Operators of data halls need to join one 800G switch port to two 400G ports in the same rack, with little power and little delay. The product is a passive copper breakout cable with one 800G OSFP plug and two 400G OSFP plugs. Technicians fit and free it by hand from the aisle, without tools, while the rack runs. Each plug must latch by itself, identify itself to its host and shield its signals.

The ports are the low OSFP type, cooled by a heat sink that rides on the plug. We need 50,000 cables a year.

The maker is a connector and cable-assembly firm. It has machining, moulding, stamping, plating, soldering and test lines, and regular suppliers of castings, extrusions, springs, wire, boards and fasteners.

| Subject | Target or limit |
|---|---|
| Body in the cage (front 66 mm) | 22.58 ±0.1 mm at its widest, 9.5 ±0.1 mm high; port 22.88 mm wide |
| Cage flaps, one a side | latch face 44.57 mm behind the forward stop, pocket 0.9 mm deep; anything that lifts them 22.18 mm across at most |
| Card edge | 1.0 ±0.1 mm thick, 60 contacts at 0.6 mm pitch |
| Behind the cage | 75 mm long, 25 mm wide; 1.6 mm proud on the label side, 0.5 mm on the heat-sink side |
| Reach | 1.3 m from the switch; 400G ports up to 2 m apart |
| Mass of a plug | 100 g at most |
| Latch | holds 125 N |
| Pull on cable or handle | 90 N each |
| Release | 30 N and 3 mm at most; resets itself |
| Pair impedance | 100 ±10 ohm |
| Insertion loss at 26.56 GHz, with test fixtures | 19.75 dB at most |
| Power | 0.2 W a plug at most |
| Case temperature | 0 to 70 °C |

# The design

## What the ports and the hands ask

The cage fixes the plug's outside, so the design is a matter of sharing out the inside. I measure x from the plug's rear face to its nose, y from its centreline and z from the heat-sink face. The forward stop is at x 91, which puts the latch face at x 46.43. The cage mouth is near x 34.4.

Three loads matter:

- 125 N on the latch, or 62.5 N a side.
- 90 N on the cable, which must not reach the solder joints.
- 90 N on the handle, because people keep pulling after the latch has let go.

There are 150,000 plugs a year. That justifies hard tooling, and it favours one set of plug parts for all three ends.

## Choices that shape the plug

| Question | Chosen | Alternative | Why it loses |
|---|---|---|---|
| Where the cable divides | one 8 mm trunk, forked close to the 800G plug | two legs straight out of the plug | two 9 mm crimp rings side by side span 18 mm, but the rear screws stand 15.2 mm apart |
| Leg diameter | 8 mm, made up with fillers | thinner legs | a second cable seat, and so a second set of shells |
| Body | two zinc castings | machined aluminium | 300,000 halves at 4 minutes each take 20,000 machine hours a year |
| Lifting the flaps | 0.3 mm steel arms | 1 mm plastic arms | the wall behind the latch pocket falls from 0.9 to about 0.2 mm |
| Holding the cable | ring crimped on the braid, behind a shoulder | shells pinching the cable | at a friction of 0.3, 90 N needs each shell to press on the pairs with 150 N |

The fillers make the legs thicker and stiffer than eight pairs need. I accept that for common plug parts.

## A latch that holds in zinc and lets go in steel

The cable's pull should not pass through anything that moves. The flaps therefore bear on the shells. Each latch face is square for the inner 0.41 mm of its 0.9 mm depth, so a pull does not cam the flap outward. Beyond y 10.8 it falls away in a 30 degree bevel.

The release arm passes through the middle of this face and leaves a land 1.35 mm high on each shell. The bearing stress is 62.5 / (0.41 × 2.7) = 56 MPa. If one shell takes it all, it is 113 MPa, still well below the yield of zinc alloy at about 220 MPa.

The slider is a U of 0.3 mm strip whose bridge passes under the lower shell, behind the cage. Its arms dip beneath the flaps and rise 0.7 mm in 1.2 mm near their tips, a ramp of about 30 degrees. A 2.2 mm pull brings the raised tips under the flaps. They measure 22.10 mm across, so each lifts its flap 0.25 mm past the square land. The pocket floor backs the arm, and the gap there takes up to 0.06 mm of this. Bending takes more, so this small margin is a weak spot. The bending has to be worked out for the flaps' real force before the tips' height is fixed.

## Stops that spare the springs

Two springs of 0.35 mm wire, 2.2 mm across with 16 active coils, return the slider. Each has a rate of 70,000 × 0.35⁴ / (8 × 1.85³ × 16) = 1.3 N/mm. From 12.4 mm free they are held at 10 mm, then squeezed to 7.8 mm. The pair gives 6 N at home and 12 N pulled, and stays 1.5 mm clear of solid.

Lugs on the arms meet the upper shell at both ends of travel. Overpull goes from the handle through the lugs into zinc, and the spring fingers carry only their springs. Behind a lug, the arm takes 45 N at a 4.7 mm lever from the middle of the tab's web. Its stress is 45 / (5.3 × 0.3) + 45 × 4.7 / 1.40 = 180 MPa, which is low for hard 301 strip.

## Pulling the cable without pulling the pairs

A brass tube, 7.5 mm across, slides under the braid. A ring is crimped over both, so the tube bears the squeeze and the pairs do not. The ring's rear end sits against a shoulder in both shells: 90 N / 10.8 mm² = 8 MPa.

Ahead of the ring, conductive foam tape 1 mm thick is squeezed to 0.65 mm. It joins the braid to both shells all round. The moulded strain relief guides the cable's bend, and its flat flange stops twist.

## A card that cannot prise the nose open

The front screws are at x 57, so 43 mm of nose has no screw. If the shells pinched the card, it would lever them apart. The card is instead pressed on two cones in the upper shell until it rests on four ribs. The lower shell stops 0.1 mm short of it. Ordering the card at 0.97 to 1.05 mm leaves 0.05 mm at the thickest, and the castings' tolerances at ribs and ledge must add up to less.

The pairs run unbroken from the 800G card to the 400G cards, four lanes to each. The solder pads are wide and tend to low impedance. The ground planes are to be cut back beneath them, though the cards' copper isn't in the model yet, and the joints are covered with resin of permittivity 2.5.

## What each piece is made of

| Piece | Material | Process | What it asks of the shape |
|---|---|---|---|
| Shells | zinc, nickel on copper | hot-chamber die casting | walls from about 0.6 mm, draft 0.5° outside and 1.5° in the main cores, no undercuts |
| Slider | 301 stainless strip | progressive die | one thickness; bend radii of 1.2 and 1.8 mm |
| Springs | 301 stainless wire | coiling | guided, clear of solid |
| Pull tab | firm TPU | moulding over the slider | steel must shut on the strip |
| Strain relief | soft PVC | moulding on the cable | parting on the cable's axis |
| Ferrule, support | C260 brass, tinned | cut from tube; ferrule crimped | plain tube, no burrs |
| Cards | FR4-class laminate, low-loss grade | etched, routed, reflowed | bevelled edge, notches for the cones |
| Label | PET film | steel-rule die | round corners |

Bought parts are the 27 AWG twinax cable, M2x5 screws with a locking patch, foam tape, resin, the heat-shrink fork band and the cards' chip parts, which are not drawn.

## Closing it in one direction

1. Populate and test the cards. Sleeve the cable and shrink the band on the fork.
2. At each end, fit the support, crimp the ferrule and mould the relief.
3. Solder the pairs, cover the joints, wind on the foam and program the memory.
4. Mould the tab on the slider, and put the slider on the lower shell, 0.6 mm ahead of home.
5. Lay the cable end in the upper shell, press the card home and drop in the springs.
6. Close the lower shell. Lead-ins spread the arms and bring the slider home, and its fingers take the springs.
7. Drive four screws from the heat-sink side. Their heads end 0.5 mm below the face that the heat sink rides on.
8. Test the release and the lanes, then apply the label.

## Check against the brief

| Target | Verdict |
|---|---|
| Body in the cage | met: 22.57 mm at its widest, 9.5 mm high; draft narrows the upper shell to 22.44 mm at the seam |
| Flap interface | met: 44.57 mm, 0.9 mm deep, tips 22.10 mm across |
| Card edge | met: 1.0 mm thick; 30 contacts a face take 29 × 0.6 = 17.4 mm of the 20.4 mm edge |
| Behind the cage | met: 64.6 mm long when pulled; 23.1 mm wide with side play; up to 0.25 mm proud on the heat-sink side when the slider tilts in its play. On the label side, 1.6 mm is the whole limit, so upper shell and strain relief need a minus-only tolerance there |
| Reach | met: 1.5 m; two 1.3 m legs span 2.6 m |
| Mass | met: under 90 g. Box less card bay is (21.5 − 8.8) cm³ × 6.6 = 84 g, and the further hollows outweigh the small parts |
| Latch 125 N | met by calculation: 113 MPa on one shell's lands; to be proved by test |
| Cable 90 N | shoulder met at 8 MPa; the crimp's grip on the braid is to be tested |
| Handle 90 N | slider at 180 MPa and zinc at the lugs at 45 / (0.3 × 1.05) = 143 MPa, both below yield; the tab's stretch and the arms' sideways bending are to be tested |
| Release | travel met at 2.2 mm; force estimated at up to 20 N with 3 N flaps and a friction of 0.3, to be tested along with the lift margin. Pulled, the springs' 12 N outdo the flaps' friction of 2 × 2 × 3 × 0.3 = 3.6 N; the reset over the last stretch, where they fall to 6 N, is to be tested too |
| Impedance | to be tested; the solder pads are estimated near 90 ohm, at the limit, so their width and the cut in the ground planes must be settled by a field calculation before cards are ordered |
| Insertion loss | to be tested; cable 8.8 + cards 2 + fixtures 7.8 = 18.6 dB |
| Power | met: 3.3 V × 30 mA = 0.1 W |
| 0 to 70 °C | to be tested, above all the TPU and PVC at 70 °C |
| Identity | rests on the card's memory, which isn't drawn; to be read back in a host |
| Shielding | foam joins the braid to both shells; leakage, above all at their seam, is to be measured |
| 50,000 a year | processes suit it; not costed |

The loss margin is only about 1 dB, so this cable cannot simply be made longer. The roof is 0.75 mm thick under the label, the thinnest broad wall in the casting.

design.py (build123d, millimetres) builds the pieces and their assembly, and ends with product, the parts list, where each made piece names the folder of its shop programs. Its other words: bodies: what moves as one, the first standing still; joins: how the copies of a body hold; joints: a tree, each at 0 in the pose drawn; stops: copies that meet at the end of a range; springs: their two ends; cables: drawn only; order: each copy with the way it comes from, and how far; show: about six seconds of the product at work; set: formed after fitting; yearly: how many are made in a year; spec: the ratings, loads, sizes and flows of such a product; tools: tool points with their payload.

FILE: design.py
"""Passive 800G OSFP to 2 x 400G OSFP breakout copper cable.

A plug's pieces share one origin: x runs from the shells' rear face to the nose, z from the heat sink's face to the label's.
"""
from functools import cache
from math import atan, cos, degrees, radians, sin, tan

from build123d import *


# Shells
LENGTH, WIDTH, HEIGHT = 100.4, 22.58, 9.5  # OSFP MSA, module for a riding heat sink
STOP_X = 91  # OSFP forward stop
BLOCK_X, BLOCK_H = 18.8, 11.1  # rear block; an OSFP cage takes the front 66 of the plug, and its fingers bear on the plated shells there
TONGUE_X, TONGUE_W, TONGUE_T = 99.9, 17, 1.2
LIP_Z, EAR, RAMP_L, RAMP_H = 2.2, 1, 4.4, 1.2  # nose lip and the lead-in for the heat sink
DOT_D, TONGUE_DOT, LIP_DOT = 1.2, (98.3, 6), (98, 7.4)
SEAM = 3
KEY_X, KEY_END, KEY_Z = 81, 87.4, 4.2
BACK_X, BACK_Z, HEEL_W = 27.5, 0.5, 18.8  # the lower shell is set back where the slider and the tab wrap it
LABEL_X, LABEL_L, LABEL_W, LABEL_T, LABEL_DEPTH = 67, 26, 17, 0.1, 0.15
EDGE_R = 0.4
OUT_DRAFT, IN_DRAFT = 0.5, 1.5
WALL, FLOOR, PLAY, REGISTER = 0.9, 1.3, 0.1, 0.05
ROOF = HEIGHT - WALL
BAY_X, BAY_END, BAY_W, THROAT_W = 22.5, 88.8, 18.2, 12.6  # room for pairs and card
MOUTH_X, MOUTH_W, TRACKS_W, TRACK_GAP = 90, 20.8, 18.6, 0.3  # bulkhead behind the host's connector
CRADLE_X, CRADLE_W = 13.8, 11.2
SCREWS = [(x, side * y) for x, y in ((6.5, 7.6), (57, 8.2)) for side in (1, -1)]
SCREW_D, SCREW_L, HEAD_D, HEAD_H, SEAT_Z = 2, 5, 4, 1.6, 2.1  # ISO 7045 M2x5
CLEAR_D, COUNTERBORE_D, TAP_DRILL, TAP_DEPTH, DRILL_DEPTH = 2.4, 4.3, 1.6, 4.7, 5.3
THREAD_BOSS_R, HEAD_BOSS_R = 2.2, 3

# Latch
AXIS = 5.8  # height of the cable, the springs and the middle of the arms
STROKE, SLIDE_PLAY, LEAD_IN = 2.2, 0.15, 0.6  # until the shells close, the slider can stand the lead-in ahead of home
ARM_H = 5.3
STRIP, BEND_R, BRIDGE_R = 0.3, 1.2, 1.8  # hard strip bends at four thicknesses across its grain and six along it
LATCH_X, LATCH_DEPTH, RELEASE_W = STOP_X - 44.57, 0.9, 22.18  # OSFP latch shoulder, pocket depth and width across the release tips
CATCH_Y, LET_GO = 10.8, 30
SHOULDER_END, NOTCH_L = LATCH_X + 3.8, 2
ARM_Y, TAIL_Y = 11.1, 10.4
DIP_Y, TIP_Y = WIDTH / 2 - LATCH_DEPTH - STRIP / 2, (RELEASE_W - STRIP) / 2
TAIL_X, JOG_X, JOG_END, TIP_H = -4.6, 6, 7.6, 2.6
DIP_X, DIP_END, ARM_END, RISE_X, RISE_END, TIP_X = (LATCH_X + x for x in (-8, -5, -0.8, 0.3, 1.5, 2.6))
TOE_IN_X, TOE_IN, TOE_IN_FREE = 30.5, 0.04, 0.8  # the arms toe in to the pockets' floors, and these degrees further when free, since the springs splay them
ARM_LEAD_W, ARM_LEAD_H = 0.3, 1  # lead-in on the pockets' floors, which spreads the arms as the shells close
ARM_PATH = [(TAIL_X, TAIL_Y), (JOG_X, TAIL_Y), (JOG_END, ARM_Y), (TOE_IN_X, ARM_Y),
            *[(x, y - TOE_IN) for x, y in ((DIP_X, ARM_Y), (DIP_END, DIP_Y), (RISE_X, DIP_Y), (RISE_END, TIP_Y), (TIP_X, TIP_Y))]]
ARM_LOW, ARM_TOP = AXIS - ARM_H / 2, AXIS + ARM_H / 2
BRIDGE_X, BRIDGE_END, BRIDGE_Z = 19.6, BACK_X - LEAD_IN, BACK_Z - SLIDE_PLAY - STRIP / 2  # behind the cage's mouth
BRIDGE_PATH = [(-ARM_Y, ARM_LOW), (-ARM_Y, BRIDGE_Z), (ARM_Y, BRIDGE_Z), (ARM_Y, ARM_LOW)]
LUG_X, LUG_END, LUG_Z = 3.8, 17.6, 9.9
FINGER_X, FINGER_Y, FINGER_H = 19.4, 7.6, 1.5
WINDOW_X, WINDOW_END, WINDOW_H = 16.1, 21.2, 2.4
FINGER_PATH = [(WINDOW_END, ARM_Y), (FINGER_X + STRIP / 2, ARM_Y), (FINGER_X + STRIP / 2, FINGER_Y)]
HOOK_END, HOOK_Z, ANCHOR_X, ANCHOR_D, ANCHOR_ZS = -1.4, 1.1, -3, 1.4, (2.4, 4.7, 7)  # the hook and holes that key the tab
SPRING_X, SPRING_D, SPRING_WIRE, SPRING_FREE, SPRING_COILS = 9.4, 2.2, 0.35, 12.4, 16  # the pair gives 6 N at home and 12 N pulled
SPRING_L, SPRING_Y = FINGER_X - SPRING_X, ARM_Y - STRIP / 2 - BEND_R - SPRING_D / 2  # its whole end lies on the finger's flat
TAB_X, TAB_W, GRIP_W, TAB_FRONT, TAB_R, SCOOP_R, WEB = -28, 22.8, 19, -0.7, 1.5, 11, 1.2
EYE_X, EYE_W, RAIL_Z = -18.5, 14, 3.7
RIB_XS, RIB_W, RIB_L, RIB_H = (-25.6, -23.2, -20.8), 1.2, 14, 0.4  # grip ribs under the tab
POST_L, POST_T, POST_Z, TOE_X, TOE_T = 4.8, 2.4, 10.6, 1.6, 1.3
POST_Y, LEDGE_X = (TAB_W - POST_T) / 2, TOE_X + LEAD_IN + PLAY

# Cable and its anchor
CABLE_D, BOOT_W, BOOT_H, BOOT_X = 8, 12.8, 10.6, -15.5
SLEEVE_END, BRAID_D, CORE_END = -3, 7.2, 14.8
NECK_D, FLANGE_X, FLANGE_END, FLANGE_W, FLANGE_H = 9.2, 1.3, 3, 13, 5.4
SUPPORT_L, SUPPORT_D, SUPPORT_WALL, SPREAD_D = 8.5, 7.5, 0.3, 8  # a tube between the pairs and the braid, which is spread over it
FERRULE_X, FERRULE_L, FERRULE_D, FERRULE_WALL, CRIMP_L, CRIMP_D = 4.3, 5, 9, 0.4, 2.6, 7.8
GASKET_X, GASKET_L, GASKET_T, SEAT_D = 9.6, 3, 1, 9.3
BRAID_END = FERRULE_X + SUPPORT_L
PAIR_W, PAIR_H, PAIR_GAP, WIRE_D, WIRE_PITCH, DRAIN_D = 1.9, 1, 0.05, 0.36, 0.9, 0.2  # 27 AWG twinax
FAN_X, FAN_END = 55, 65
BAND_L, BAND_WALL, FORK_SPREAD = 30, 0.6, 4.2  # heat-shrink band on the fork

# Paddle card
CARD_END, CARD_W, CARD_T, CARD_Z, PITCH = 99.9, 20.4, 1, 4.9, 0.6  # thickness and pitch of the OSFP 60-contact card edge
BEVEL, BEVEL_ANGLE = 0.4, 30
CARD_X, CARD_NOTCH_X, CARD_NOTCH_R = 69, 84, 1
REST_XS, REST_Y, WEDGE = (72, 87.5), 9.75, 0.04  # the card, ordered 0.97 to 1.05 thick, is pressed on the upper shell's cones until it rests on four ribs
STRIP_X, PAD_X, PAD_END, RESIN_H = 71.6, 72.6, 73.8, 4  # the pairs' stripped ends and their pads
DRAIN_X, DRAIN_END, PAIR_STEP = STRIP_X + 0.2, PAD_X, 2  # the drains' pads lie open between the bare wires, behind the wires' pads
PAIR_Y = tuple(1.8 + n * PAIR_STEP for n in range(4))
TRUNK_PAIRS, BRANCH_PAIRS = PAIR_Y, PAIR_Y[2:]

NOSE_X, HEADING = 30, 44
ACROSS_SHIFT, ACROSS_TURN = (4, 0), -10
COIL_FRONT, COIL_A, COIL_B, COIL_TAPER, COIL_RISE, TURNS = 61.5, 104, 66.5, 1.7, 7.9, 4
FORK_AT, FORK_HEADING = (-86, 179), 28
SIDES = (1, -1)


def span(x0, x1, width, radius=EDGE_R, y=0, mode=Mode.ADD):
    """A rounded rectangle from x0 to x1; a pair of them if y is given."""
    with Locations([((x0 + x1) / 2, v) for v in {y, -y}]):
        RectangleRounded(x1 - x0, width, radius, mode=mode)


def symmetric(half):
    return half + [(x, -y) for x, y in reversed(half)]


def seam_line(gap=0):
    """Where the shells meet, with the latch shoulder and the key; gap is their play."""
    shoulder = AXIS - TIP_H / 2 - SLIDE_PLAY + gap
    return [(LATCH_X - 0.05 - gap, SEAM), (LATCH_X - gap, shoulder), (SHOULDER_END - 0.2 + gap, shoulder), (SHOULDER_END + gap, SEAM),
            (KEY_X - gap, SEAM), (KEY_X + 0.6 - gap, KEY_Z + gap), (KEY_END - 0.1 + gap, KEY_Z + gap), (KEY_END + gap, LIP_Z),
            (LENGTH + 1, LIP_Z)]


def let_go(y):
    """The bevel of the latch shoulder, out to this y."""
    return [(LATCH_X, CATCH_Y), (LATCH_X + (y - CATCH_Y) / tan(radians(LET_GO)), y)]


def bay(mouth, bottom, boss):
    """The room for pairs and card, cored into a shell from the height of its mouth to that of its bottom."""
    with BuildPart() as core:
        with BuildSketch(Plane.XY.offset(mouth)) as plan:
            span(CRADLE_X, BAY_X + 3, THROAT_W, 1)
            span(BAY_X, BAY_END, BAY_W, 1)
            with Locations(SCREWS[2:]):
                Circle(boss, mode=Mode.SUBTRACT)
            fillet(plan.vertices().filter_by_position(Axis.X, BAY_X - 0.1, BAY_X + 0.1).filter_by_position(Axis.Y, -THROAT_W / 2 - 0.1, THROAT_W / 2 + 0.1), 0.6)
            fillet([v for v in plan.vertices() if abs(v.X - SCREWS[2][0]) < 2 * boss], 0.8)
        extrude(amount=bottom - mouth, taper=IN_DRAFT)
        fillet(core.edges().filter_by_position(Axis.Z, bottom - 0.01, bottom + 0.01), EDGE_R)
    return core.part


def cable_seat():
    """Seats for the strain relief's neck, and for ferrule and gasket; the shoulder between them takes the cable's pull."""
    neck, braid, seat = NECK_D / 2, SPREAD_D / 2 + REGISTER, SEAT_D / 2
    with BuildPart() as room:
        with BuildSketch(Plane.XY.offset(AXIS)):
            Polygon((-1, 0), (-1, neck), (FLANGE_END + 0.1, neck), (FLANGE_END + 0.15, braid), (FERRULE_X - 0.05, braid),
                    (FERRULE_X, seat), (BRAID_END, seat), (BRAID_END + 0.05, braid), (CORE_END + 0.5, braid), (CORE_END + 0.7, 0), align=None)
        revolve(axis=Axis((0, 0, AXIS), (1, 0, 0)))
    return room.part


def make_upper_shell():
    half, wide = WIDTH / 2, WIDTH / 2 + 1
    channel, pocket = ARM_Y - STRIP / 2 - SLIDE_PLAY, DIP_Y - STRIP / 2 - PLAY  # the pocket's floor backs the tips under the flaps
    tail, slot = TAB_W / 2 - TOE_T - 2.5 * PLAY, CARD_Z + CARD_T + 2 * PLAY
    with BuildPart() as shell:
        with BuildSketch(Plane.XY.offset(BLOCK_H)) as plan:
            Polygon(*symmetric([(0, -half), (STOP_X, -half), (STOP_X, -TONGUE_W / 2), (TONGUE_X, -TONGUE_W / 2)]), align=None)
            fillet([v for v in plan.vertices() if abs(v.Y) < half - 1], 1)
            fillet([v for v in plan.vertices() if abs(v.Y) > half - 1], 0.55)
        extrude(amount=LIP_Z - 0.2 - BLOCK_H, taper=OUT_DRAFT)
        with BuildSketch(Plane.XZ):
            Polygon((BLOCK_X, HEIGHT), (LENGTH, HEIGHT), (LENGTH, BLOCK_H + 1), (BLOCK_X - 0.4, BLOCK_H + 1), align=None)
        extrude(amount=wide, both=True, mode=Mode.SUBTRACT)
        block_top, top = (shell.faces().filter_by(Plane.XY).sort_by(Axis.Z)[i] for i in (-1, -2))
        fillet(block_top.edges() + top.edges().sort_by(Axis.X)[1:], EDGE_R)
        with BuildSketch(Plane.XZ):
            Polygon((-1, 0), (-1, SEAM), *seam_line(REGISTER), (LENGTH + 1, 0), align=None)
        extrude(amount=wide, both=True, mode=Mode.SUBTRACT)
        with BuildSketch(Plane.XY.offset(HEIGHT - LABEL_DEPTH)):
            span(LABEL_X - LABEL_L / 2 - 0.3, LABEL_X + LABEL_L / 2 + 0.3, LABEL_W + 0.6, 1.3)
        extrude(amount=LABEL_DEPTH, mode=Mode.SUBTRACT)

        # bay, mouth and the card's seat: two cones wedge in its notches, and four ribs set its height
        add(bay(LIP_Z, ROOF, THREAD_BOSS_R), mode=Mode.SUBTRACT)
        with BuildSketch(Plane.XY.offset(LIP_Z)):
            span(MOUTH_X, LENGTH + 1, MOUTH_W)
        extrude(amount=HEIGHT - TONGUE_T - LIP_Z, taper=IN_DRAFT, mode=Mode.SUBTRACT)
        with BuildSketch(Plane.XY.offset(ROOF - 1)):
            span(CRADLE_X + 0.7, BLOCK_X - 1.2, THROAT_W - 1.4, 1)
        extrude(amount=BLOCK_H - ROOF, taper=IN_DRAFT, mode=Mode.SUBTRACT)
        with BuildSketch(Plane.XY.offset(LIP_Z)):
            span(CARD_X - 0.5, LENGTH, MOUTH_W)
        extrude(amount=slot - LIP_Z, taper=IN_DRAFT, mode=Mode.SUBTRACT)
        with BuildSketch(Plane.XY.offset(slot)):
            span(BAY_END - 2, STOP_X, TRACKS_W)
        extrude(amount=TRACK_GAP, taper=IN_DRAFT, mode=Mode.SUBTRACT)
        with BuildSketch(Plane.XY.offset(slot)):
            with Locations([(CARD_NOTCH_X, side * CARD_W / 2) for side in SIDES]):
                Circle(CARD_NOTCH_R + WEDGE)
        extrude(amount=-CARD_T, taper=5)
        with BuildSketch(Plane.XY.offset(slot)):
            for x in REST_XS:
                span(x - 0.8, x + 0.8, 0.7, 0.3, y=REST_Y)
        extrude(amount=-2 * PLAY, taper=30)

        # side channels with the latch pockets, which leave the arms room for their stroke
        with BuildSketch(Plane.XY.offset(SEAM)):
            Polygon((-1, wide), (-1, tail), (JOG_END, tail), (JOG_END + 1, channel), (DIP_X - STROKE - 0.3, channel), (DIP_END - STROKE - 0.3, pocket),
                    (LATCH_X, pocket), *let_go(wide), align=None)
            mirror(about=Plane.XZ)
        extrude(amount=ROOF - SEAM, dir=(0, 0, 1), taper=OUT_DRAFT, mode=Mode.SUBTRACT)
        for x0, x1, floor, z in ((LATCH_X - NOTCH_L, LATCH_X, half - LATCH_DEPTH, HEIGHT + PLAY),  # notch at the latch shoulder
                                 (ARM_END, TIP_X + LEAD_IN + PLAY, pocket, AXIS + TIP_H / 2 + SLIDE_PLAY),  # slot for the release tip
                                 (LUG_X - STROKE - 0.05, JOG_END + LEAD_IN, tail, LUG_Z + SLIDE_PLAY),  # the lug's rear stop
                                 (JOG_X, LUG_END + 0.05, channel, LUG_Z + SLIDE_PLAY)):  # and its front stop
            with BuildSketch(Plane.XY.offset(SEAM)):
                Polygon((x0, wide), (x0, floor), (x1, floor), (x1, wide), align=None)
                mirror(about=Plane.XZ)
            extrude(amount=z - SEAM, dir=(0, 0, 1), taper=OUT_DRAFT, mode=Mode.SUBTRACT)
        with BuildSketch(Plane.XY.offset(SEAM)):
            span(DIP_END - STROKE, LATCH_X + 1, 2, y=pocket - ARM_LEAD_W + 1)
        extrude(amount=ARM_LEAD_H + PLAY, taper=degrees(atan(ARM_LEAD_W / ARM_LEAD_H)), mode=Mode.SUBTRACT)

        # spring troughs: the front wall seats the spring until the finger rides in over its 45 degree lead-in and takes it
        wall, foot, gap = FINGER_X + STRIP + PLAY, AXIS - SPRING_D / 4, LEAD_IN + 2 * PLAY
        with BuildPart(mode=Mode.SUBTRACT) as troughs:
            with BuildSketch(Plane.XY.offset(SEAM)), Locations([(SPRING_X - PLAY, side * SPRING_Y) for side in SIDES]):
                Rectangle(wall + gap - SPRING_X, SPRING_D + 4 * PLAY, align=(Align.MIN, Align.CENTER))
            extrude(amount=AXIS + SPRING_D / 2 + SLIDE_PLAY - SEAM, taper=IN_DRAFT)
            fillet(troughs.edges().group_by(Axis.Z)[-1].filter_by(Axis.X), EDGE_R)
        with BuildSketch(*[Plane.XZ.offset(side * SPRING_Y) for side in SIDES]):
            Polygon((wall - 0.07, ROOF), (wall, foot), (wall + gap, foot - gap), (wall + gap, ROOF), align=None)
        extrude(amount=SPRING_D / 2 + 3 * PLAY, both=True)
        with BuildSketch(Plane.XY.offset(SEAM)):
            span(FINGER_X - STROKE - 0.4, WINDOW_END + LEAD_IN + PLAY, 4, y=SPRING_Y + SPRING_D / 2 - 0.25 + 2)
        extrude(amount=AXIS + FINGER_H / 2 + SLIDE_PLAY - SEAM, taper=IN_DRAFT, mode=Mode.SUBTRACT)

        # cable anchor
        with BuildSketch(Plane.XY.offset(SEAM)):
            span(-1, CRADLE_X + 2, CRADLE_W + 2 * REGISTER)
        extrude(amount=AXIS + SLIDE_PLAY - SEAM, taper=IN_DRAFT, mode=Mode.SUBTRACT)
        add(cable_seat(), mode=Mode.SUBTRACT)
        with BuildSketch(Plane.XY.offset(SEAM)):
            span(FLANGE_X - 0.2, FLANGE_END + 0.2, FLANGE_W + 1.2)  # keys the strain relief against twist
        extrude(amount=AXIS + FLANGE_H / 2 + PLAY - SEAM, taper=IN_DRAFT, mode=Mode.SUBTRACT)

        with Locations([(TONGUE_DOT[0], side * TONGUE_DOT[1], HEIGHT) for side in SIDES]):
            Hole(DOT_D / 2)
        with Locations([(x, y, SEAM) for x, y in SCREWS]):
            Cylinder(SCREW_D / 2, 2 * TAP_DEPTH, mode=Mode.SUBTRACT)
            Cylinder(TAP_DRILL / 2, 2 * DRILL_DEPTH, mode=Mode.SUBTRACT)
    return shell.part


def ramp():
    """The lead-in between the nose's two ears, which lifts the cage's heat sink."""
    with BuildPart() as wedge:
        with BuildSketch(Plane.XZ):
            Polygon((LENGTH - 2 * RAMP_L, -RAMP_H), (LENGTH + 2, -RAMP_H), (LENGTH + 2, RAMP_H), (LENGTH, RAMP_H), align=None)
        extrude(amount=WIDTH / 2 - EAR, both=True)
        draft(wedge.faces().filter_by(Axis.Y), Plane.XY, 3)
    return wedge.part


def make_lower_shell():
    half, wide = WIDTH / 2, WIDTH / 2 + 1
    channel = ARM_Y - STRIP / 2 - SLIDE_PLAY
    with BuildPart() as shell:
        with BuildSketch():
            span(BACK_X, LENGTH, WIDTH, 0.7)
        extrude(amount=AXIS, taper=OUT_DRAFT)
        fillet(shell.edges().group_by(Axis.Z)[0], EDGE_R)
        with BuildPart() as heel:
            with BuildSketch(Plane.XY.offset(BACK_Z)):
                span(0, BACK_X + 2, HEEL_W, 0.5)
            extrude(amount=AXIS - BACK_Z, taper=OUT_DRAFT)
            fillet(heel.edges().group_by(Axis.Z)[0], EDGE_R)
        with BuildPart() as runway:  # its square rear corners carry the slider's tails through the whole stroke
            with BuildSketch(Plane.XY.offset(BACK_Z)), Locations((LEDGE_X, 0)):
                Rectangle(BACK_X, 2 * channel, align=(Align.MIN, Align.CENTER))
            extrude(amount=AXIS - BACK_Z, taper=OUT_DRAFT)
            fillet(runway.edges().group_by(Axis.Z)[0].filter_by(Axis.X), BRIDGE_R - SLIDE_PLAY)
        with BuildSketch(Plane.XZ):
            Polygon((CRADLE_X - 0.3, BLOCK_H), (CRADLE_X, SEAM), *seam_line(), (LENGTH + 1, BLOCK_H), align=None)
        extrude(amount=wide, both=True, mode=Mode.SUBTRACT)
        with BuildSketch(Plane.YZ.offset(-1)):
            Polygon((CRADLE_W / 2, SEAM), (wide, SEAM), (wide, BLOCK_H), (CRADLE_W / 2 - 0.2, BLOCK_H), align=None)
            mirror(about=Plane.YZ)
        extrude(amount=CRADLE_X + 2, dir=(1, 0, 0), mode=Mode.SUBTRACT)
        add(ramp(), mode=Mode.SUBTRACT)
        with BuildSketch(Plane.XY.offset(SEAM)):
            Polygon((LATCH_X - 1, wide), (LATCH_X - 1, CATCH_Y), *let_go(wide), align=None)
            mirror(about=Plane.XZ)
        extrude(amount=AXIS - SEAM, dir=(0, 0, 1), mode=Mode.SUBTRACT)

        # the ledge that locates the upper shell and shuts the card in with play, so that the nose closes, and the ribs that close the spring troughs
        with BuildSketch(Plane.XY.offset(LIP_Z)):
            span(CARD_X, KEY_X, MOUTH_W - 2 * REGISTER)
            span(CARD_X, MOUTH_X, MOUTH_W - 2 * REGISTER, 1.5)
        extrude(amount=CARD_Z - PLAY - LIP_Z, taper=IN_DRAFT)
        with BuildSketch(Plane.XY.offset(SEAM)):
            span(SPRING_X + 0.2, FINGER_X + STRIP, SPRING_D - 0.2, y=SPRING_Y)
        extrude(amount=AXIS - SPRING_D / 2 - SLIDE_PLAY - SEAM, taper=IN_DRAFT)
        add(bay(CARD_Z, FLOOR, HEAD_BOSS_R), mode=Mode.SUBTRACT)
        with BuildSketch(Plane.XY.offset(CARD_Z)):
            span(BAY_END - 2, STOP_X, TRACKS_W)
        extrude(amount=-TRACK_GAP, taper=IN_DRAFT, mode=Mode.SUBTRACT)

        add(cable_seat(), mode=Mode.SUBTRACT)
        with BuildSketch(Plane.XY.offset(AXIS)):
            span(FLANGE_X - 0.2, FLANGE_END + 0.2, FLANGE_W + 1.2)
        extrude(amount=SEAM - AXIS, taper=IN_DRAFT, mode=Mode.SUBTRACT)

        with Locations([(LIP_DOT[0], side * LIP_DOT[1], LIP_Z) for side in SIDES]):
            Hole(DOT_D / 2)
        with Locations([(x, y, SEAT_Z) for x, y in SCREWS]):
            Cone(COUNTERBORE_D / 2 + 0.06, COUNTERBORE_D / 2, SEAT_Z, align=(Align.CENTER, Align.CENTER, Align.MAX), mode=Mode.SUBTRACT)
            Cylinder(CLEAR_D / 2, 2 * SEAT_Z, mode=Mode.SUBTRACT)
    return shell.part

def bent_strip(points, radius=BEND_R):
    """The section of the slider's strip, bent along these points of its middle."""
    with BuildSketch() as section:
        with BuildLine():
            FilletPolyline(*points, radius=radius + STRIP / 2)
        trace(line_width=STRIP)
    return section.sketch


def make_slider():
    with BuildPart() as slider:
        with BuildSketch():
            add(bent_strip(ARM_PATH))
        extrude(amount=LUG_Z, dir=(0, 0, 1))
        with BuildSketch(Plane.XZ):
            with Locations((0, AXIS)):
                span(TAIL_X, ARM_END, ARM_H)
                span(DIP_END, TIP_X, TIP_H, 0.8)
            with Locations((0, ARM_TOP)):
                span(LUG_X, LUG_END, 2 * (LUG_Z - ARM_TOP), 0.25)
            with Locations((0, ARM_LOW)):
                span(TAIL_X, HOOK_END, 2 * (ARM_LOW - HOOK_Z))
            with Locations((0, AXIS)):
                span(WINDOW_X, WINDOW_END, WINDOW_H, 0.2, mode=Mode.SUBTRACT)
            with Locations([(ANCHOR_X, z) for z in ANCHOR_ZS]):
                Circle(ANCHOR_D / 2, mode=Mode.SUBTRACT)
        extrude(amount=WIDTH, both=True, mode=Mode.INTERSECT)
        with BuildSketch(Plane.XY.offset(AXIS)):
            add(bent_strip(FINGER_PATH))
        extrude(amount=FINGER_H / 2, both=True)
        mirror(about=Plane.XZ)
        with BuildSketch(Plane.YZ.offset(BRIDGE_X)):
            add(bent_strip(BRIDGE_PATH, BRIDGE_R))
        extrude(amount=BRIDGE_END - BRIDGE_X, dir=(1, 0, 0))
    return slider.part


def make_pull_tab():
    with BuildPart() as tab:
        with BuildSketch(Plane.XY.offset(BACK_Z)) as plan:
            Polygon(*symmetric([(TAB_X, -GRIP_W / 2), (TAB_FRONT - POST_L - 1, -TAB_W / 2), (TAB_FRONT, -TAB_W / 2)]), align=None)
            fillet([v for v in plan.vertices() if v.X < TAB_FRONT - 1], TAB_R)
            span(EYE_X, TOE_X + 3, EYE_W, TAB_R, mode=Mode.SUBTRACT)
        extrude(amount=RAIL_Z - BACK_Z)
        rims = [e for e in tab.edges().filter_by(Plane.XY) if e.center().X < TAB_FRONT - 1]
        fillet(rims, 0.8)
        with Locations((EYE_X, 0, BACK_Z + WEB + SCOOP_R)):  # hollow for the cable
            Cylinder(SCOOP_R, -TAB_X, rotation=(0, 90, 0), mode=Mode.SUBTRACT)
        with BuildPart() as posts:
            with BuildSketch(Plane.XY.offset(BACK_Z + WEB)), Locations([(TAB_FRONT, side * POST_Y) for side in SIDES]):
                Rectangle(POST_L, POST_T, align=(Align.MAX, Align.CENTER))
            extrude(amount=POST_Z - BACK_Z - WEB, taper=1)
            fillet(posts.edges().group_by(Axis.Z)[-1].filter_by(Axis.Y), TAB_R)
            fillet(posts.edges().group_by(Axis.Z)[-1].filter_by(Axis.X), 0.6)
        with BuildSketch(*[Plane.XZ.offset(side * POST_Y) for side in SIDES]):  # blends at the posts' roots
            with Locations((TAB_FRONT - POST_L + 0.2, RAIL_Z)):
                Rectangle(2 * TAB_R, 2 * TAB_R)
                with Locations((-TAB_R, TAB_R)):
                    Circle(TAB_R, mode=Mode.SUBTRACT)
        extrude(amount=POST_T / 2 - 0.6, both=True)
        with BuildSketch(Plane.XY.offset(BACK_Z)):
            span(TAB_FRONT - 2, TOE_X, TOE_T, y=(TAB_W - TOE_T) / 2)
        extrude(amount=ARM_LOW - BACK_Z)
        with BuildSketch(Plane.XY.offset(BACK_Z)), Locations([(x, 0) for x in RIB_XS]):
            SlotOverall(RIB_L, RIB_W, rotation=90)
        extrude(amount=-RIB_H, taper=30)
        add(make_slider(), mode=Mode.SUBTRACT)
    return tab.part


def cable_stub(start=BOOT_X):
    """The cable where the plug grips it: the woven sleeve ends under the strain relief, the braid spreads, and the taped pairs run on."""
    core = SUPPORT_D / 2 - SUPPORT_WALL
    with BuildPart() as stub:
        with BuildSketch(Plane.XY.offset(AXIS)):
            Polygon((start, 0), (start, CABLE_D / 2), (SLEEVE_END, CABLE_D / 2), (SLEEVE_END + 1, BRAID_D / 2), (FLANGE_END, BRAID_D / 2),
                    (FERRULE_X - 0.3, SPREAD_D / 2), (BRAID_END, SPREAD_D / 2), (BRAID_END, core), (CORE_END, core), (CORE_END, 0), align=None)
        revolve(axis=Axis((0, 0, AXIS), (1, 0, 0)))
    return stub.part


def make_strain_relief():
    with BuildPart() as boot:
        with BuildSketch(Plane.YZ.offset(BOOT_X)), Locations((0, AXIS)):
            Ellipse(BOOT_W / 2, BOOT_H / 2)
        extrude(amount=-BOOT_X)
        with BuildSketch(Plane.XZ), Locations((0, AXIS)):  # draft on both ends
            Polygon((BOOT_X, 0), (BOOT_X + 0.2, -BOOT_H), (-0.25, -BOOT_H), (-0.05, 0), (-0.25, BOOT_H), (BOOT_X + 0.2, BOOT_H), align=None)
        extrude(amount=BOOT_W, both=True, mode=Mode.INTERSECT)
        with BuildSketch(Plane.XY.offset(AXIS)):
            Polygon((-1, 0), (-1, NECK_D / 2), (FLANGE_END - 0.2, NECK_D / 2), (FLANGE_END - 0.1, 0), align=None)
        revolve(axis=Axis((0, 0, AXIS), (1, 0, 0)))
        with BuildSketch(Plane.XY.offset(AXIS)):
            span(FLANGE_X, FLANGE_END, FLANGE_W)
        extrude(amount=FLANGE_H / 2, both=True, taper=IN_DRAFT)
        add(cable_stub(), mode=Mode.SUBTRACT)
    return boot.part


def ring(bore, outside, length):
    with BuildPart() as tube:
        with BuildSketch(Plane.YZ):
            Circle(outside / 2)
            Circle(bore / 2, mode=Mode.SUBTRACT)
        extrude(amount=length)
    return tube.part


def make_support():
    """Lies under the braid and bears the crimp, so that eight pairs are held as firmly as sixteen and none is crushed."""
    return ring(SUPPORT_D - 2 * SUPPORT_WALL, SUPPORT_D, SUPPORT_L)


def make_gasket():
    """Wound on the braid and squeezed by a third: it bonds the shield to both shells all round."""
    return ring(SPREAD_D, SPREAD_D + 2 * GASKET_T, GASKET_L)


def make_ferrule():
    """A ring of tube, with its middle crimped down until the braid is flattened on the support."""
    bore, waist, slope = FERRULE_D / 2 - FERRULE_WALL, CRIMP_D / 2, 0.5
    inside = [(-FERRULE_L / 2, bore), (-CRIMP_L / 2 - slope, bore), (-CRIMP_L / 2, waist)]
    inside += [(-x, r) for x, r in reversed(inside)]
    with BuildPart() as ferrule:
        with BuildSketch(Pos(FERRULE_L / 2, 0)):
            Polygon(*inside, *[(x, r + FERRULE_WALL * bore / r) for x, r in reversed(inside)], align=None)
        revolve(axis=Axis.X)
    return ferrule.part


@cache
def make_cable_end(pairs):
    """The bought cable, stripped: its pairs fan out to both faces of the card, each with two wires and a drain"""
    middle = CARD_Z + CARD_T / 2
    wires = [(WIRE_D, side * WIRE_PITCH / 2, side * WIRE_PITCH / 2, STRIP_X, PAD_X + 0.2, PAD_END - 0.1) for side in SIDES]
    wires += [(DRAIN_D, DRAIN_D - PAIR_W / 2, -PAIR_STEP / 2, CARD_X, DRAIN_X, DRAIN_END)]
    with BuildPart() as end:
        for y, face in [(y, face) for y in pairs for face in SIDES]:
            row, column = divmod(pairs.index(y), 2)
            packed_y, packed_z = (column + 0.5) * (PAIR_W + PAIR_GAP), face * (row + 0.5) * (PAIR_H + PAIR_GAP)
            lying = middle + face * (CARD_T + PAIR_H) / 2
            with BuildPart():
                for x, *at in ((CORE_END, packed_y, AXIS + packed_z), (FAN_X, packed_y, middle + packed_z),
                               (FAN_END, y, middle + packed_z), (CARD_X - 1, y, lying), (STRIP_X, y, lying)):
                    with BuildSketch(Plane.YZ.offset(x)), Locations(tuple(at)):
                        SlotOverall(PAIR_W, PAIR_H)
                loft(ruled=True)
                for d, leaves, lands, *xs in wires:
                    soldered = middle + face * (CARD_T / 2 + 0.4 * d)
                    for x, at in zip(xs, ((y + leaves, lying), (y + lands, soldered), (y + lands, soldered))):
                        with BuildSketch(Plane.YZ.offset(x)), Locations(at):
                            Circle(d / 2)
                    loft(ruled=True)
        mirror(about=Plane.XZ)
        add(cable_stub())
        with Locations((FERRULE_X, 0, AXIS)):
            add([make_support(), make_ferrule()], mode=Mode.SUBTRACT)
    return end.part


def make_fork_band():
    """Shrunk on where the trunk parts into its legs: its glue holds the three sleeves' ends and the foil that joins their braids"""
    with BuildPart() as band:
        for d, mode in ((CABLE_D + 2 * BAND_WALL, Mode.ADD), (CABLE_D, Mode.SUBTRACT)):
            for x, spread in ((0, 0.05), (BAND_L / 4, 0.05), (BAND_L, FORK_SPREAD)):
                with BuildSketch(Plane.YZ.offset(x)):
                    SlotCenterToCenter(2 * spread, d)
            loft(ruled=True, mode=mode)
    return band.part


def make_resin(pairs):
    """Poured over the solder joints and round the card's rear edge"""
    with BuildPart() as resin:
        with BuildSketch(Plane.XZ), Locations((0, CARD_Z + CARD_T / 2)):
            span(CARD_X - 0.8, PAD_END + 0.6, RESIN_H, 1)
        extrude(amount=PAIR_Y[-1] + PAIR_W / 2 + PLAY, both=True)
        add([Pos(Z=CARD_Z) * make_card(), make_cable_end(pairs)], mode=Mode.SUBTRACT)
    return resin.part


def make_card():
    with BuildPart() as card:
        with BuildSketch():
            span(CARD_X, CARD_END, CARD_W, 0.5)
            with Locations([(CARD_NOTCH_X, side * CARD_W / 2) for side in SIDES]):
                Circle(CARD_NOTCH_R, mode=Mode.SUBTRACT)
        extrude(amount=CARD_T)
        with BuildSketch(Plane.XZ), Locations((CARD_END - BEVEL, 0), (CARD_END - BEVEL, CARD_T)):
            Polygon((0, 0), (1, -tan(radians(BEVEL_ANGLE))), (1, tan(radians(BEVEL_ANGLE))), align=None)
        extrude(amount=CARD_W, both=True, mode=Mode.SUBTRACT)
    return card.part


def make_label():
    with BuildPart() as label:
        with BuildSketch():
            RectangleRounded(LABEL_L, LABEL_W, 1)
        extrude(amount=LABEL_T)
    return label.part


def make_spring():
    with BuildPart() as spring:
        with BuildSketch():
            Circle(SPRING_D / 2)
            Circle(SPRING_D / 2 - SPRING_WIRE, mode=Mode.SUBTRACT)
        extrude(amount=SPRING_L)
    return spring.part


def make_screw():
    with BuildPart() as screw:
        Cylinder(HEAD_D / 2, HEAD_H, align=(Align.CENTER, Align.CENTER, Align.MIN))
        fillet(screw.edges().sort_by(Axis.Z)[-1], 0.8)
        Cylinder(SCREW_D / 2, SCREW_L, align=(Align.CENTER, Align.CENTER, Align.MAX))
        with BuildSketch(Plane.XY.offset(HEAD_H)):
            Rectangle(2, 0.5)
            Rectangle(0.5, 2)
        extrude(amount=-1, mode=Mode.SUBTRACT)
    return screw.part


TRUNK = Pos(-NOSE_X, 0) * Rot(Z=-HEADING) * Pos(-LENGTH, 0)
BRANCH_A = Pos(NOSE_X, 0) * Rot(Z=180 + HEADING) * Pos(-LENGTH, 0)
LEAN = degrees(atan((BLOCK_H - BACK_Z - HEIGHT) / (TONGUE_X - BLOCK_X)))
BRANCH_B = BRANCH_A * Pos(BLOCK_X - 0.6, 0, BLOCK_H) * Rot(Y=LEAN) * Pos(ACROSS_SHIFT[0] - BLOCK_X, ACROSS_SHIFT[1], -BACK_Z) * Rot(Z=ACROSS_TURN)
PLUGS = [TRUNK, BRANCH_A, BRANCH_B]
FORK = Pos(*FORK_AT, CABLE_D / 2 + BAND_WALL) * Rot(Z=FORK_HEADING)


def point(plug, *at):
    return list((plug * Pos(*at)).position)


def way(plug, *along):
    return list((plug * Pos(*along)).position - plug.position)


def coil(angle, out=0, z=None):
    turn, turns = radians(angle), max(0, angle - 90) / 360
    a, b = COIL_A + out, COIL_B - COIL_TAPER * turns + out
    at = [a * cos(turn), COIL_FRONT - out + b * (1 - sin(turn)), z or CABLE_D / 2 + COIL_RISE * turns]
    return ["frame", at, [-a * sin(turn), -b * cos(turn), 0]]


def cable_exit(plug, sense):
    return ["frame", point(plug, BOOT_X, 0, AXIS), way(plug, sense, 0, 0)]


def fork(x, y=0, turn=0):
    return ["frame", point(FORK, x, y, 0), way(FORK, 1, turn, 0)]


TRUNK_RUN = [cable_exit(TRUNK, -1), ["frame", [-128, 112, AXIS], [0, 1, 0]], ["frame", [-110, 156, 4], [1, 1.2, 0]], fork(0)]
LEG_A = [fork(BAND_L, -FORK_SPREAD, -0.2), coil(-90, 8), coil(-60, 8), *[coil(angle) for angle in range(0, 630, 30)], coil(630, 3, 14), coil(660, 17, 10),
         ["frame", [113, 149, 6], [1, -1.1, -0.1]], ["frame", [128, 113, AXIS], [0, -1, 0]], cable_exit(BRANCH_A, 1)]
LEG_B = [fork(0), fork(BAND_L, FORK_SPREAD), coil(640, 7, 20), coil(660, 4, 21), *[coil(angle) for angle in range(690, 360 * TURNS - 60, 30)],
         ["frame", [78, 174, 27], [1, -0.5, -0.2]], ["frame", [109, 148, 18], [1, -1.1, -0.15]], ["frame", [127, 105, 16], [0, -1, 0]], cable_exit(BRANCH_B, 1)]

if __name__ == "__main__":
    upper_shell, lower_shell, slider, tab = make_upper_shell(), make_lower_shell(), make_slider(), make_pull_tab()
    boot, ferrule, card, label, spring, screw = make_strain_relief(), make_ferrule(), make_card(), make_label(), make_spring(), make_screw()
    support, gasket, branch_end, branch_resin = make_support(), make_gasket(), make_cable_end(BRANCH_PAIRS), make_resin(BRANCH_PAIRS)
    assembly = Compound(children=[
        *[plug * upper_shell for plug in PLUGS],  # Upper shell
        *[plug * lower_shell for plug in PLUGS],  # Lower shell
        *[plug * slider for plug in PLUGS],  # Release slider
        *[plug * tab for plug in PLUGS],  # Pull tab
        *[plug * Pos(SPRING_X, side * SPRING_Y, AXIS) * Rot(Y=90) * spring for plug in PLUGS for side in SIDES],  # Return spring
        *[plug * Pos(x, y, SEAT_Z) * Rot(X=180) * screw for plug in PLUGS for x, y in SCREWS],  # Shell screw with thread lock
        *[plug * boot for plug in PLUGS],  # Strain relief
        *[plug * Pos(FERRULE_X, 0, AXIS) * ferrule for plug in PLUGS],  # Shield ferrule
        *[plug * Pos(FERRULE_X, 0, AXIS) * support for plug in PLUGS],  # Crimp support
        *[plug * Pos(GASKET_X, 0, AXIS) * gasket for plug in PLUGS],  # Shield gasket
        *[plug * Pos(LABEL_X, 0, HEIGHT - LABEL_DEPTH) * label for plug in PLUGS],  # Label
        TRUNK * Pos(Z=CARD_Z) * card,  # Trunk card
        TRUNK * make_cable_end(TRUNK_PAIRS),  # Trunk cable end
        TRUNK * make_resin(TRUNK_PAIRS),  # Trunk resin
        *[plug * Pos(Z=CARD_Z) * card for plug in PLUGS[1:]],  # Branch card
        *[plug * branch_end for plug in PLUGS[1:]],  # Branch cable end
        *[plug * branch_resin for plug in PLUGS[1:]],  # Branch resin
        FORK * make_fork_band(),  # Fork band
    ])


def plug_entries(n, plug, kind, k):
    """Joins, motion and order of assembly of plug n, which has the k-th card and cable end of its kind."""
    upper, lower, arms, grip, relief, crimp, tube, foam, sticker = (f"{name}-{n}" for name in (
        "Upper shell", "Lower shell", "Release slider", "Pull tab", "Strain relief", "Shield ferrule", "Crimp support", "Shield gasket", "Label"))
    cable, board, resin = (f"{kind} {name}-{k}" for name in ("cable end", "card", "resin"))
    springs, screws = [f"Return spring-{2 * n - i}" for i in (1, 0)], [f"Shell screw with thread lock-{4 * n - i}" for i in range(4)]
    latch, release = f"latch {n}", f"release {n}"
    back, front, up, down = way(plug, -1, 0, 0), way(plug, 1, 0, 0), way(plug, 0, 0, 1), way(plug, 0, 0, -1)
    return {
        "joins": [[grip, arms, "overmould"], [relief, cable, "overmould"], [crimp, cable, "crimp"], [tube, cable, "crimp"],
                  [foam, cable, "glue"], [cable, board, "solder"], [resin, board, "glue"], [sticker, upper, "glue"]],
        "joints": [{"name": release, "type": "slide", "on": "frame", "moves": latch, "at": point(plug, LUG_END, 0, AXIS), "axis": back, "range": [0, STROKE]}],
        "stops": [{"joint": release, "at": at, "between": [arms, upper]} for at in (0, STROKE)],
        "springs": [{"copy": copy, "from": ["frame", point(plug, SPRING_X, side * SPRING_Y, AXIS)], "to": [latch, point(plug, FINGER_X, side * SPRING_Y, AXIS)]}
                    for copy, side in zip(springs, SIDES)],
        # support and ferrule go on before the pairs are fanned; relief and tab are moulded in place, not pushed on
        "order": [
            {"group": f"wired card {n}", "steps": [
                {"put": [tube]}, {"put": [cable], "in_place": "threaded"}, {"put": [crimp], "from": back, "travel": 30}, {"put": [relief], "from": back, "travel": 25},
                {"put": [board], "from": front, "travel": 10}, {"put": [resin], "in_place": "poured"}, {"put": [foam], "in_place": "wound"}]},
            {"group": f"tab {n}", "steps": [{"put": [arms]}, {"put": [grip], "from": back, "travel": 10}]},
            {"group": f"base {n}", "steps": [{"put": [lower]}, {"put": [f"@tab {n}"], "from": back, "travel": 60}]},
            {"group": f"plug {n}", "steps": [
                {"put": [upper]}, {"put": [f"@wired card {n}"], "from": down, "travel": 15}, {"put": springs, "from": down, "travel": 10},
                {"put": [f"@base {n}"], "from": down, "travel": 15}, {"put": screws, "from": down, "travel": 10}, {"put": [sticker], "from": up, "travel": 5}]},
            {"put": [f"@plug {n}"], "from": [0, 0, 1], "travel": 30}],
        "show": [{"move": {release: STROKE}, "seconds": 1.2}, {"move": {release: 0}, "seconds": 0.8}]}


ENTRIES = [plug_entries(1, TRUNK, "Trunk", 1), plug_entries(2, BRANCH_A, "Branch", 1), plug_entries(3, BRANCH_B, "Branch", 2)]
ALL = {key: [item for entries in ENTRIES for item in entries[key]] for key in ENTRIES[0]}

product = {
    "name": "Passive 800G OSFP to 2 x 400G OSFP breakout cable",
    "yearly": 50000,
    "pieces": {
        "Upper shell": {"folder": "upper_shell", "material": "zinc", "finish": "#ececea nickel"},
        "Lower shell": {"folder": "lower_shell", "material": "zinc", "finish": "#ececea nickel"},
        "Release slider": {"folder": "release_slider", "material": "stainless spring steel 301", "finish": "#f4f4f4 stainless steel"},
        "Pull tab": {"folder": "pull_tab", "material": "TPU", "finish": "black plastic"},  # a firm grade: a finger bends it away from the cable
        "Return spring": {"folder": "return_spring", "material": "stainless spring steel 301", "finish": "stainless steel"},
        "Strain relief": {"folder": "strain_relief", "material": "PVC", "finish": "black plastic"},  # a soft, plasticised grade
        "Shield ferrule": {"folder": "shield_ferrule", "material": "brass C260", "finish": "tin", "set": True},
        "Crimp support": {"folder": "crimp_support", "material": "brass C260", "finish": "tin"},
        "Shield gasket": {"bought": "conductive foam tape 3 x 1, self-adhesive", "material": "foam", "finish": "grey fabric", "grams": 0.02},
        "Fork band": {"bought": "adhesive-lined heat-shrink band 18/6 x 30", "finish": "white plastic", "grams": 0.8},
        "Label": {"folder": "label", "material": "PET", "finish": "white plastic"},
        "Trunk card": {"folder": "trunk_card", "material": "FR4"},  # both cards are of low-loss laminate
        "Branch card": {"folder": "branch_card", "material": "FR4"},
        "Shell screw with thread lock": {"bought": "ISO7045 M2x5", "finish": "stainless steel"},  # A2 with a locking patch
        # sixteen unbroken pairs under braid and a woven polyester sleeve, in the legs with fillers; the grams leave out the run between
        "Trunk cable end": {"bought": "twinax cable, 16 pairs 27 AWG 100 ohm, braided and sleeved", "finish": "white fabric", "grams": 6},
        "Branch cable end": {"bought": "twinax cable, 8 pairs 27 AWG 100 ohm, filled, braided and sleeved", "finish": "white fabric", "grams": 4},
        "Trunk resin": {"bought": "UV-curing resin, permittivity 2.5", "finish": "clear", "grams": 0.3},
        "Branch resin": {"bought": "UV-curing resin, permittivity 2.5", "finish": "clear", "grams": 0.4},
    },
    "bodies": {"frame": [], **{f"latch {n}": [f"Release slider-{n}", f"Pull tab-{n}"] for n in (1, 2, 3)}},
    "joins": ALL["joins"] + [["Lower shell-3", "Upper shell-2", "rests"]],
    "joints": ALL["joints"],
    "stops": ALL["stops"],
    "springs": ALL["springs"],
    # 1.5 m between the plugs, with legs of 1.3 m; at 26.56 GHz the pairs lose 8.8 dB, the cards 2 and the test fixtures 7.8, of 19.75 allowed
    "cables": [{"d": CABLE_D, "finish": "white fabric", "through": run} for run in (TRUNK_RUN + LEG_A, LEG_B)],
    "order": [{"put": ["Fork band-1"]}] + ALL["order"],
    "show": ALL["show"],
    "spec": {
        "mates": [["Upper shell-1", "OSFP module"]],  # the three plugs are alike
        "swap": {"pull": way(TRUNK, -1, 0, 0), "grip": "Pull tab-1", "release": "release 1", "tools": False},
        "volts": 3.3, "watts": 0.1, "celsius": [0, 70],
        "loads": [{"joint": "release 1", "newtons": 90},
                  {"on": "Pull tab-1", "newtons": 90, "way": way(TRUNK, -1, 0, 0), "at": point(TRUNK, EYE_X, 0, BACK_Z + WEB)},
                  {"on": "Trunk cable end-1", "newtons": 90, "way": way(TRUNK, -1, 0, 0), "at": point(TRUNK, BOOT_X, 0, AXIS)},
                  {"on": "Upper shell-1", "newtons": 125, "way": way(TRUNK, 1, 0, 0), "at": point(TRUNK, LATCH_X, CATCH_Y - STRIP, ARM_TOP)}],  # both sides share it
    },
}
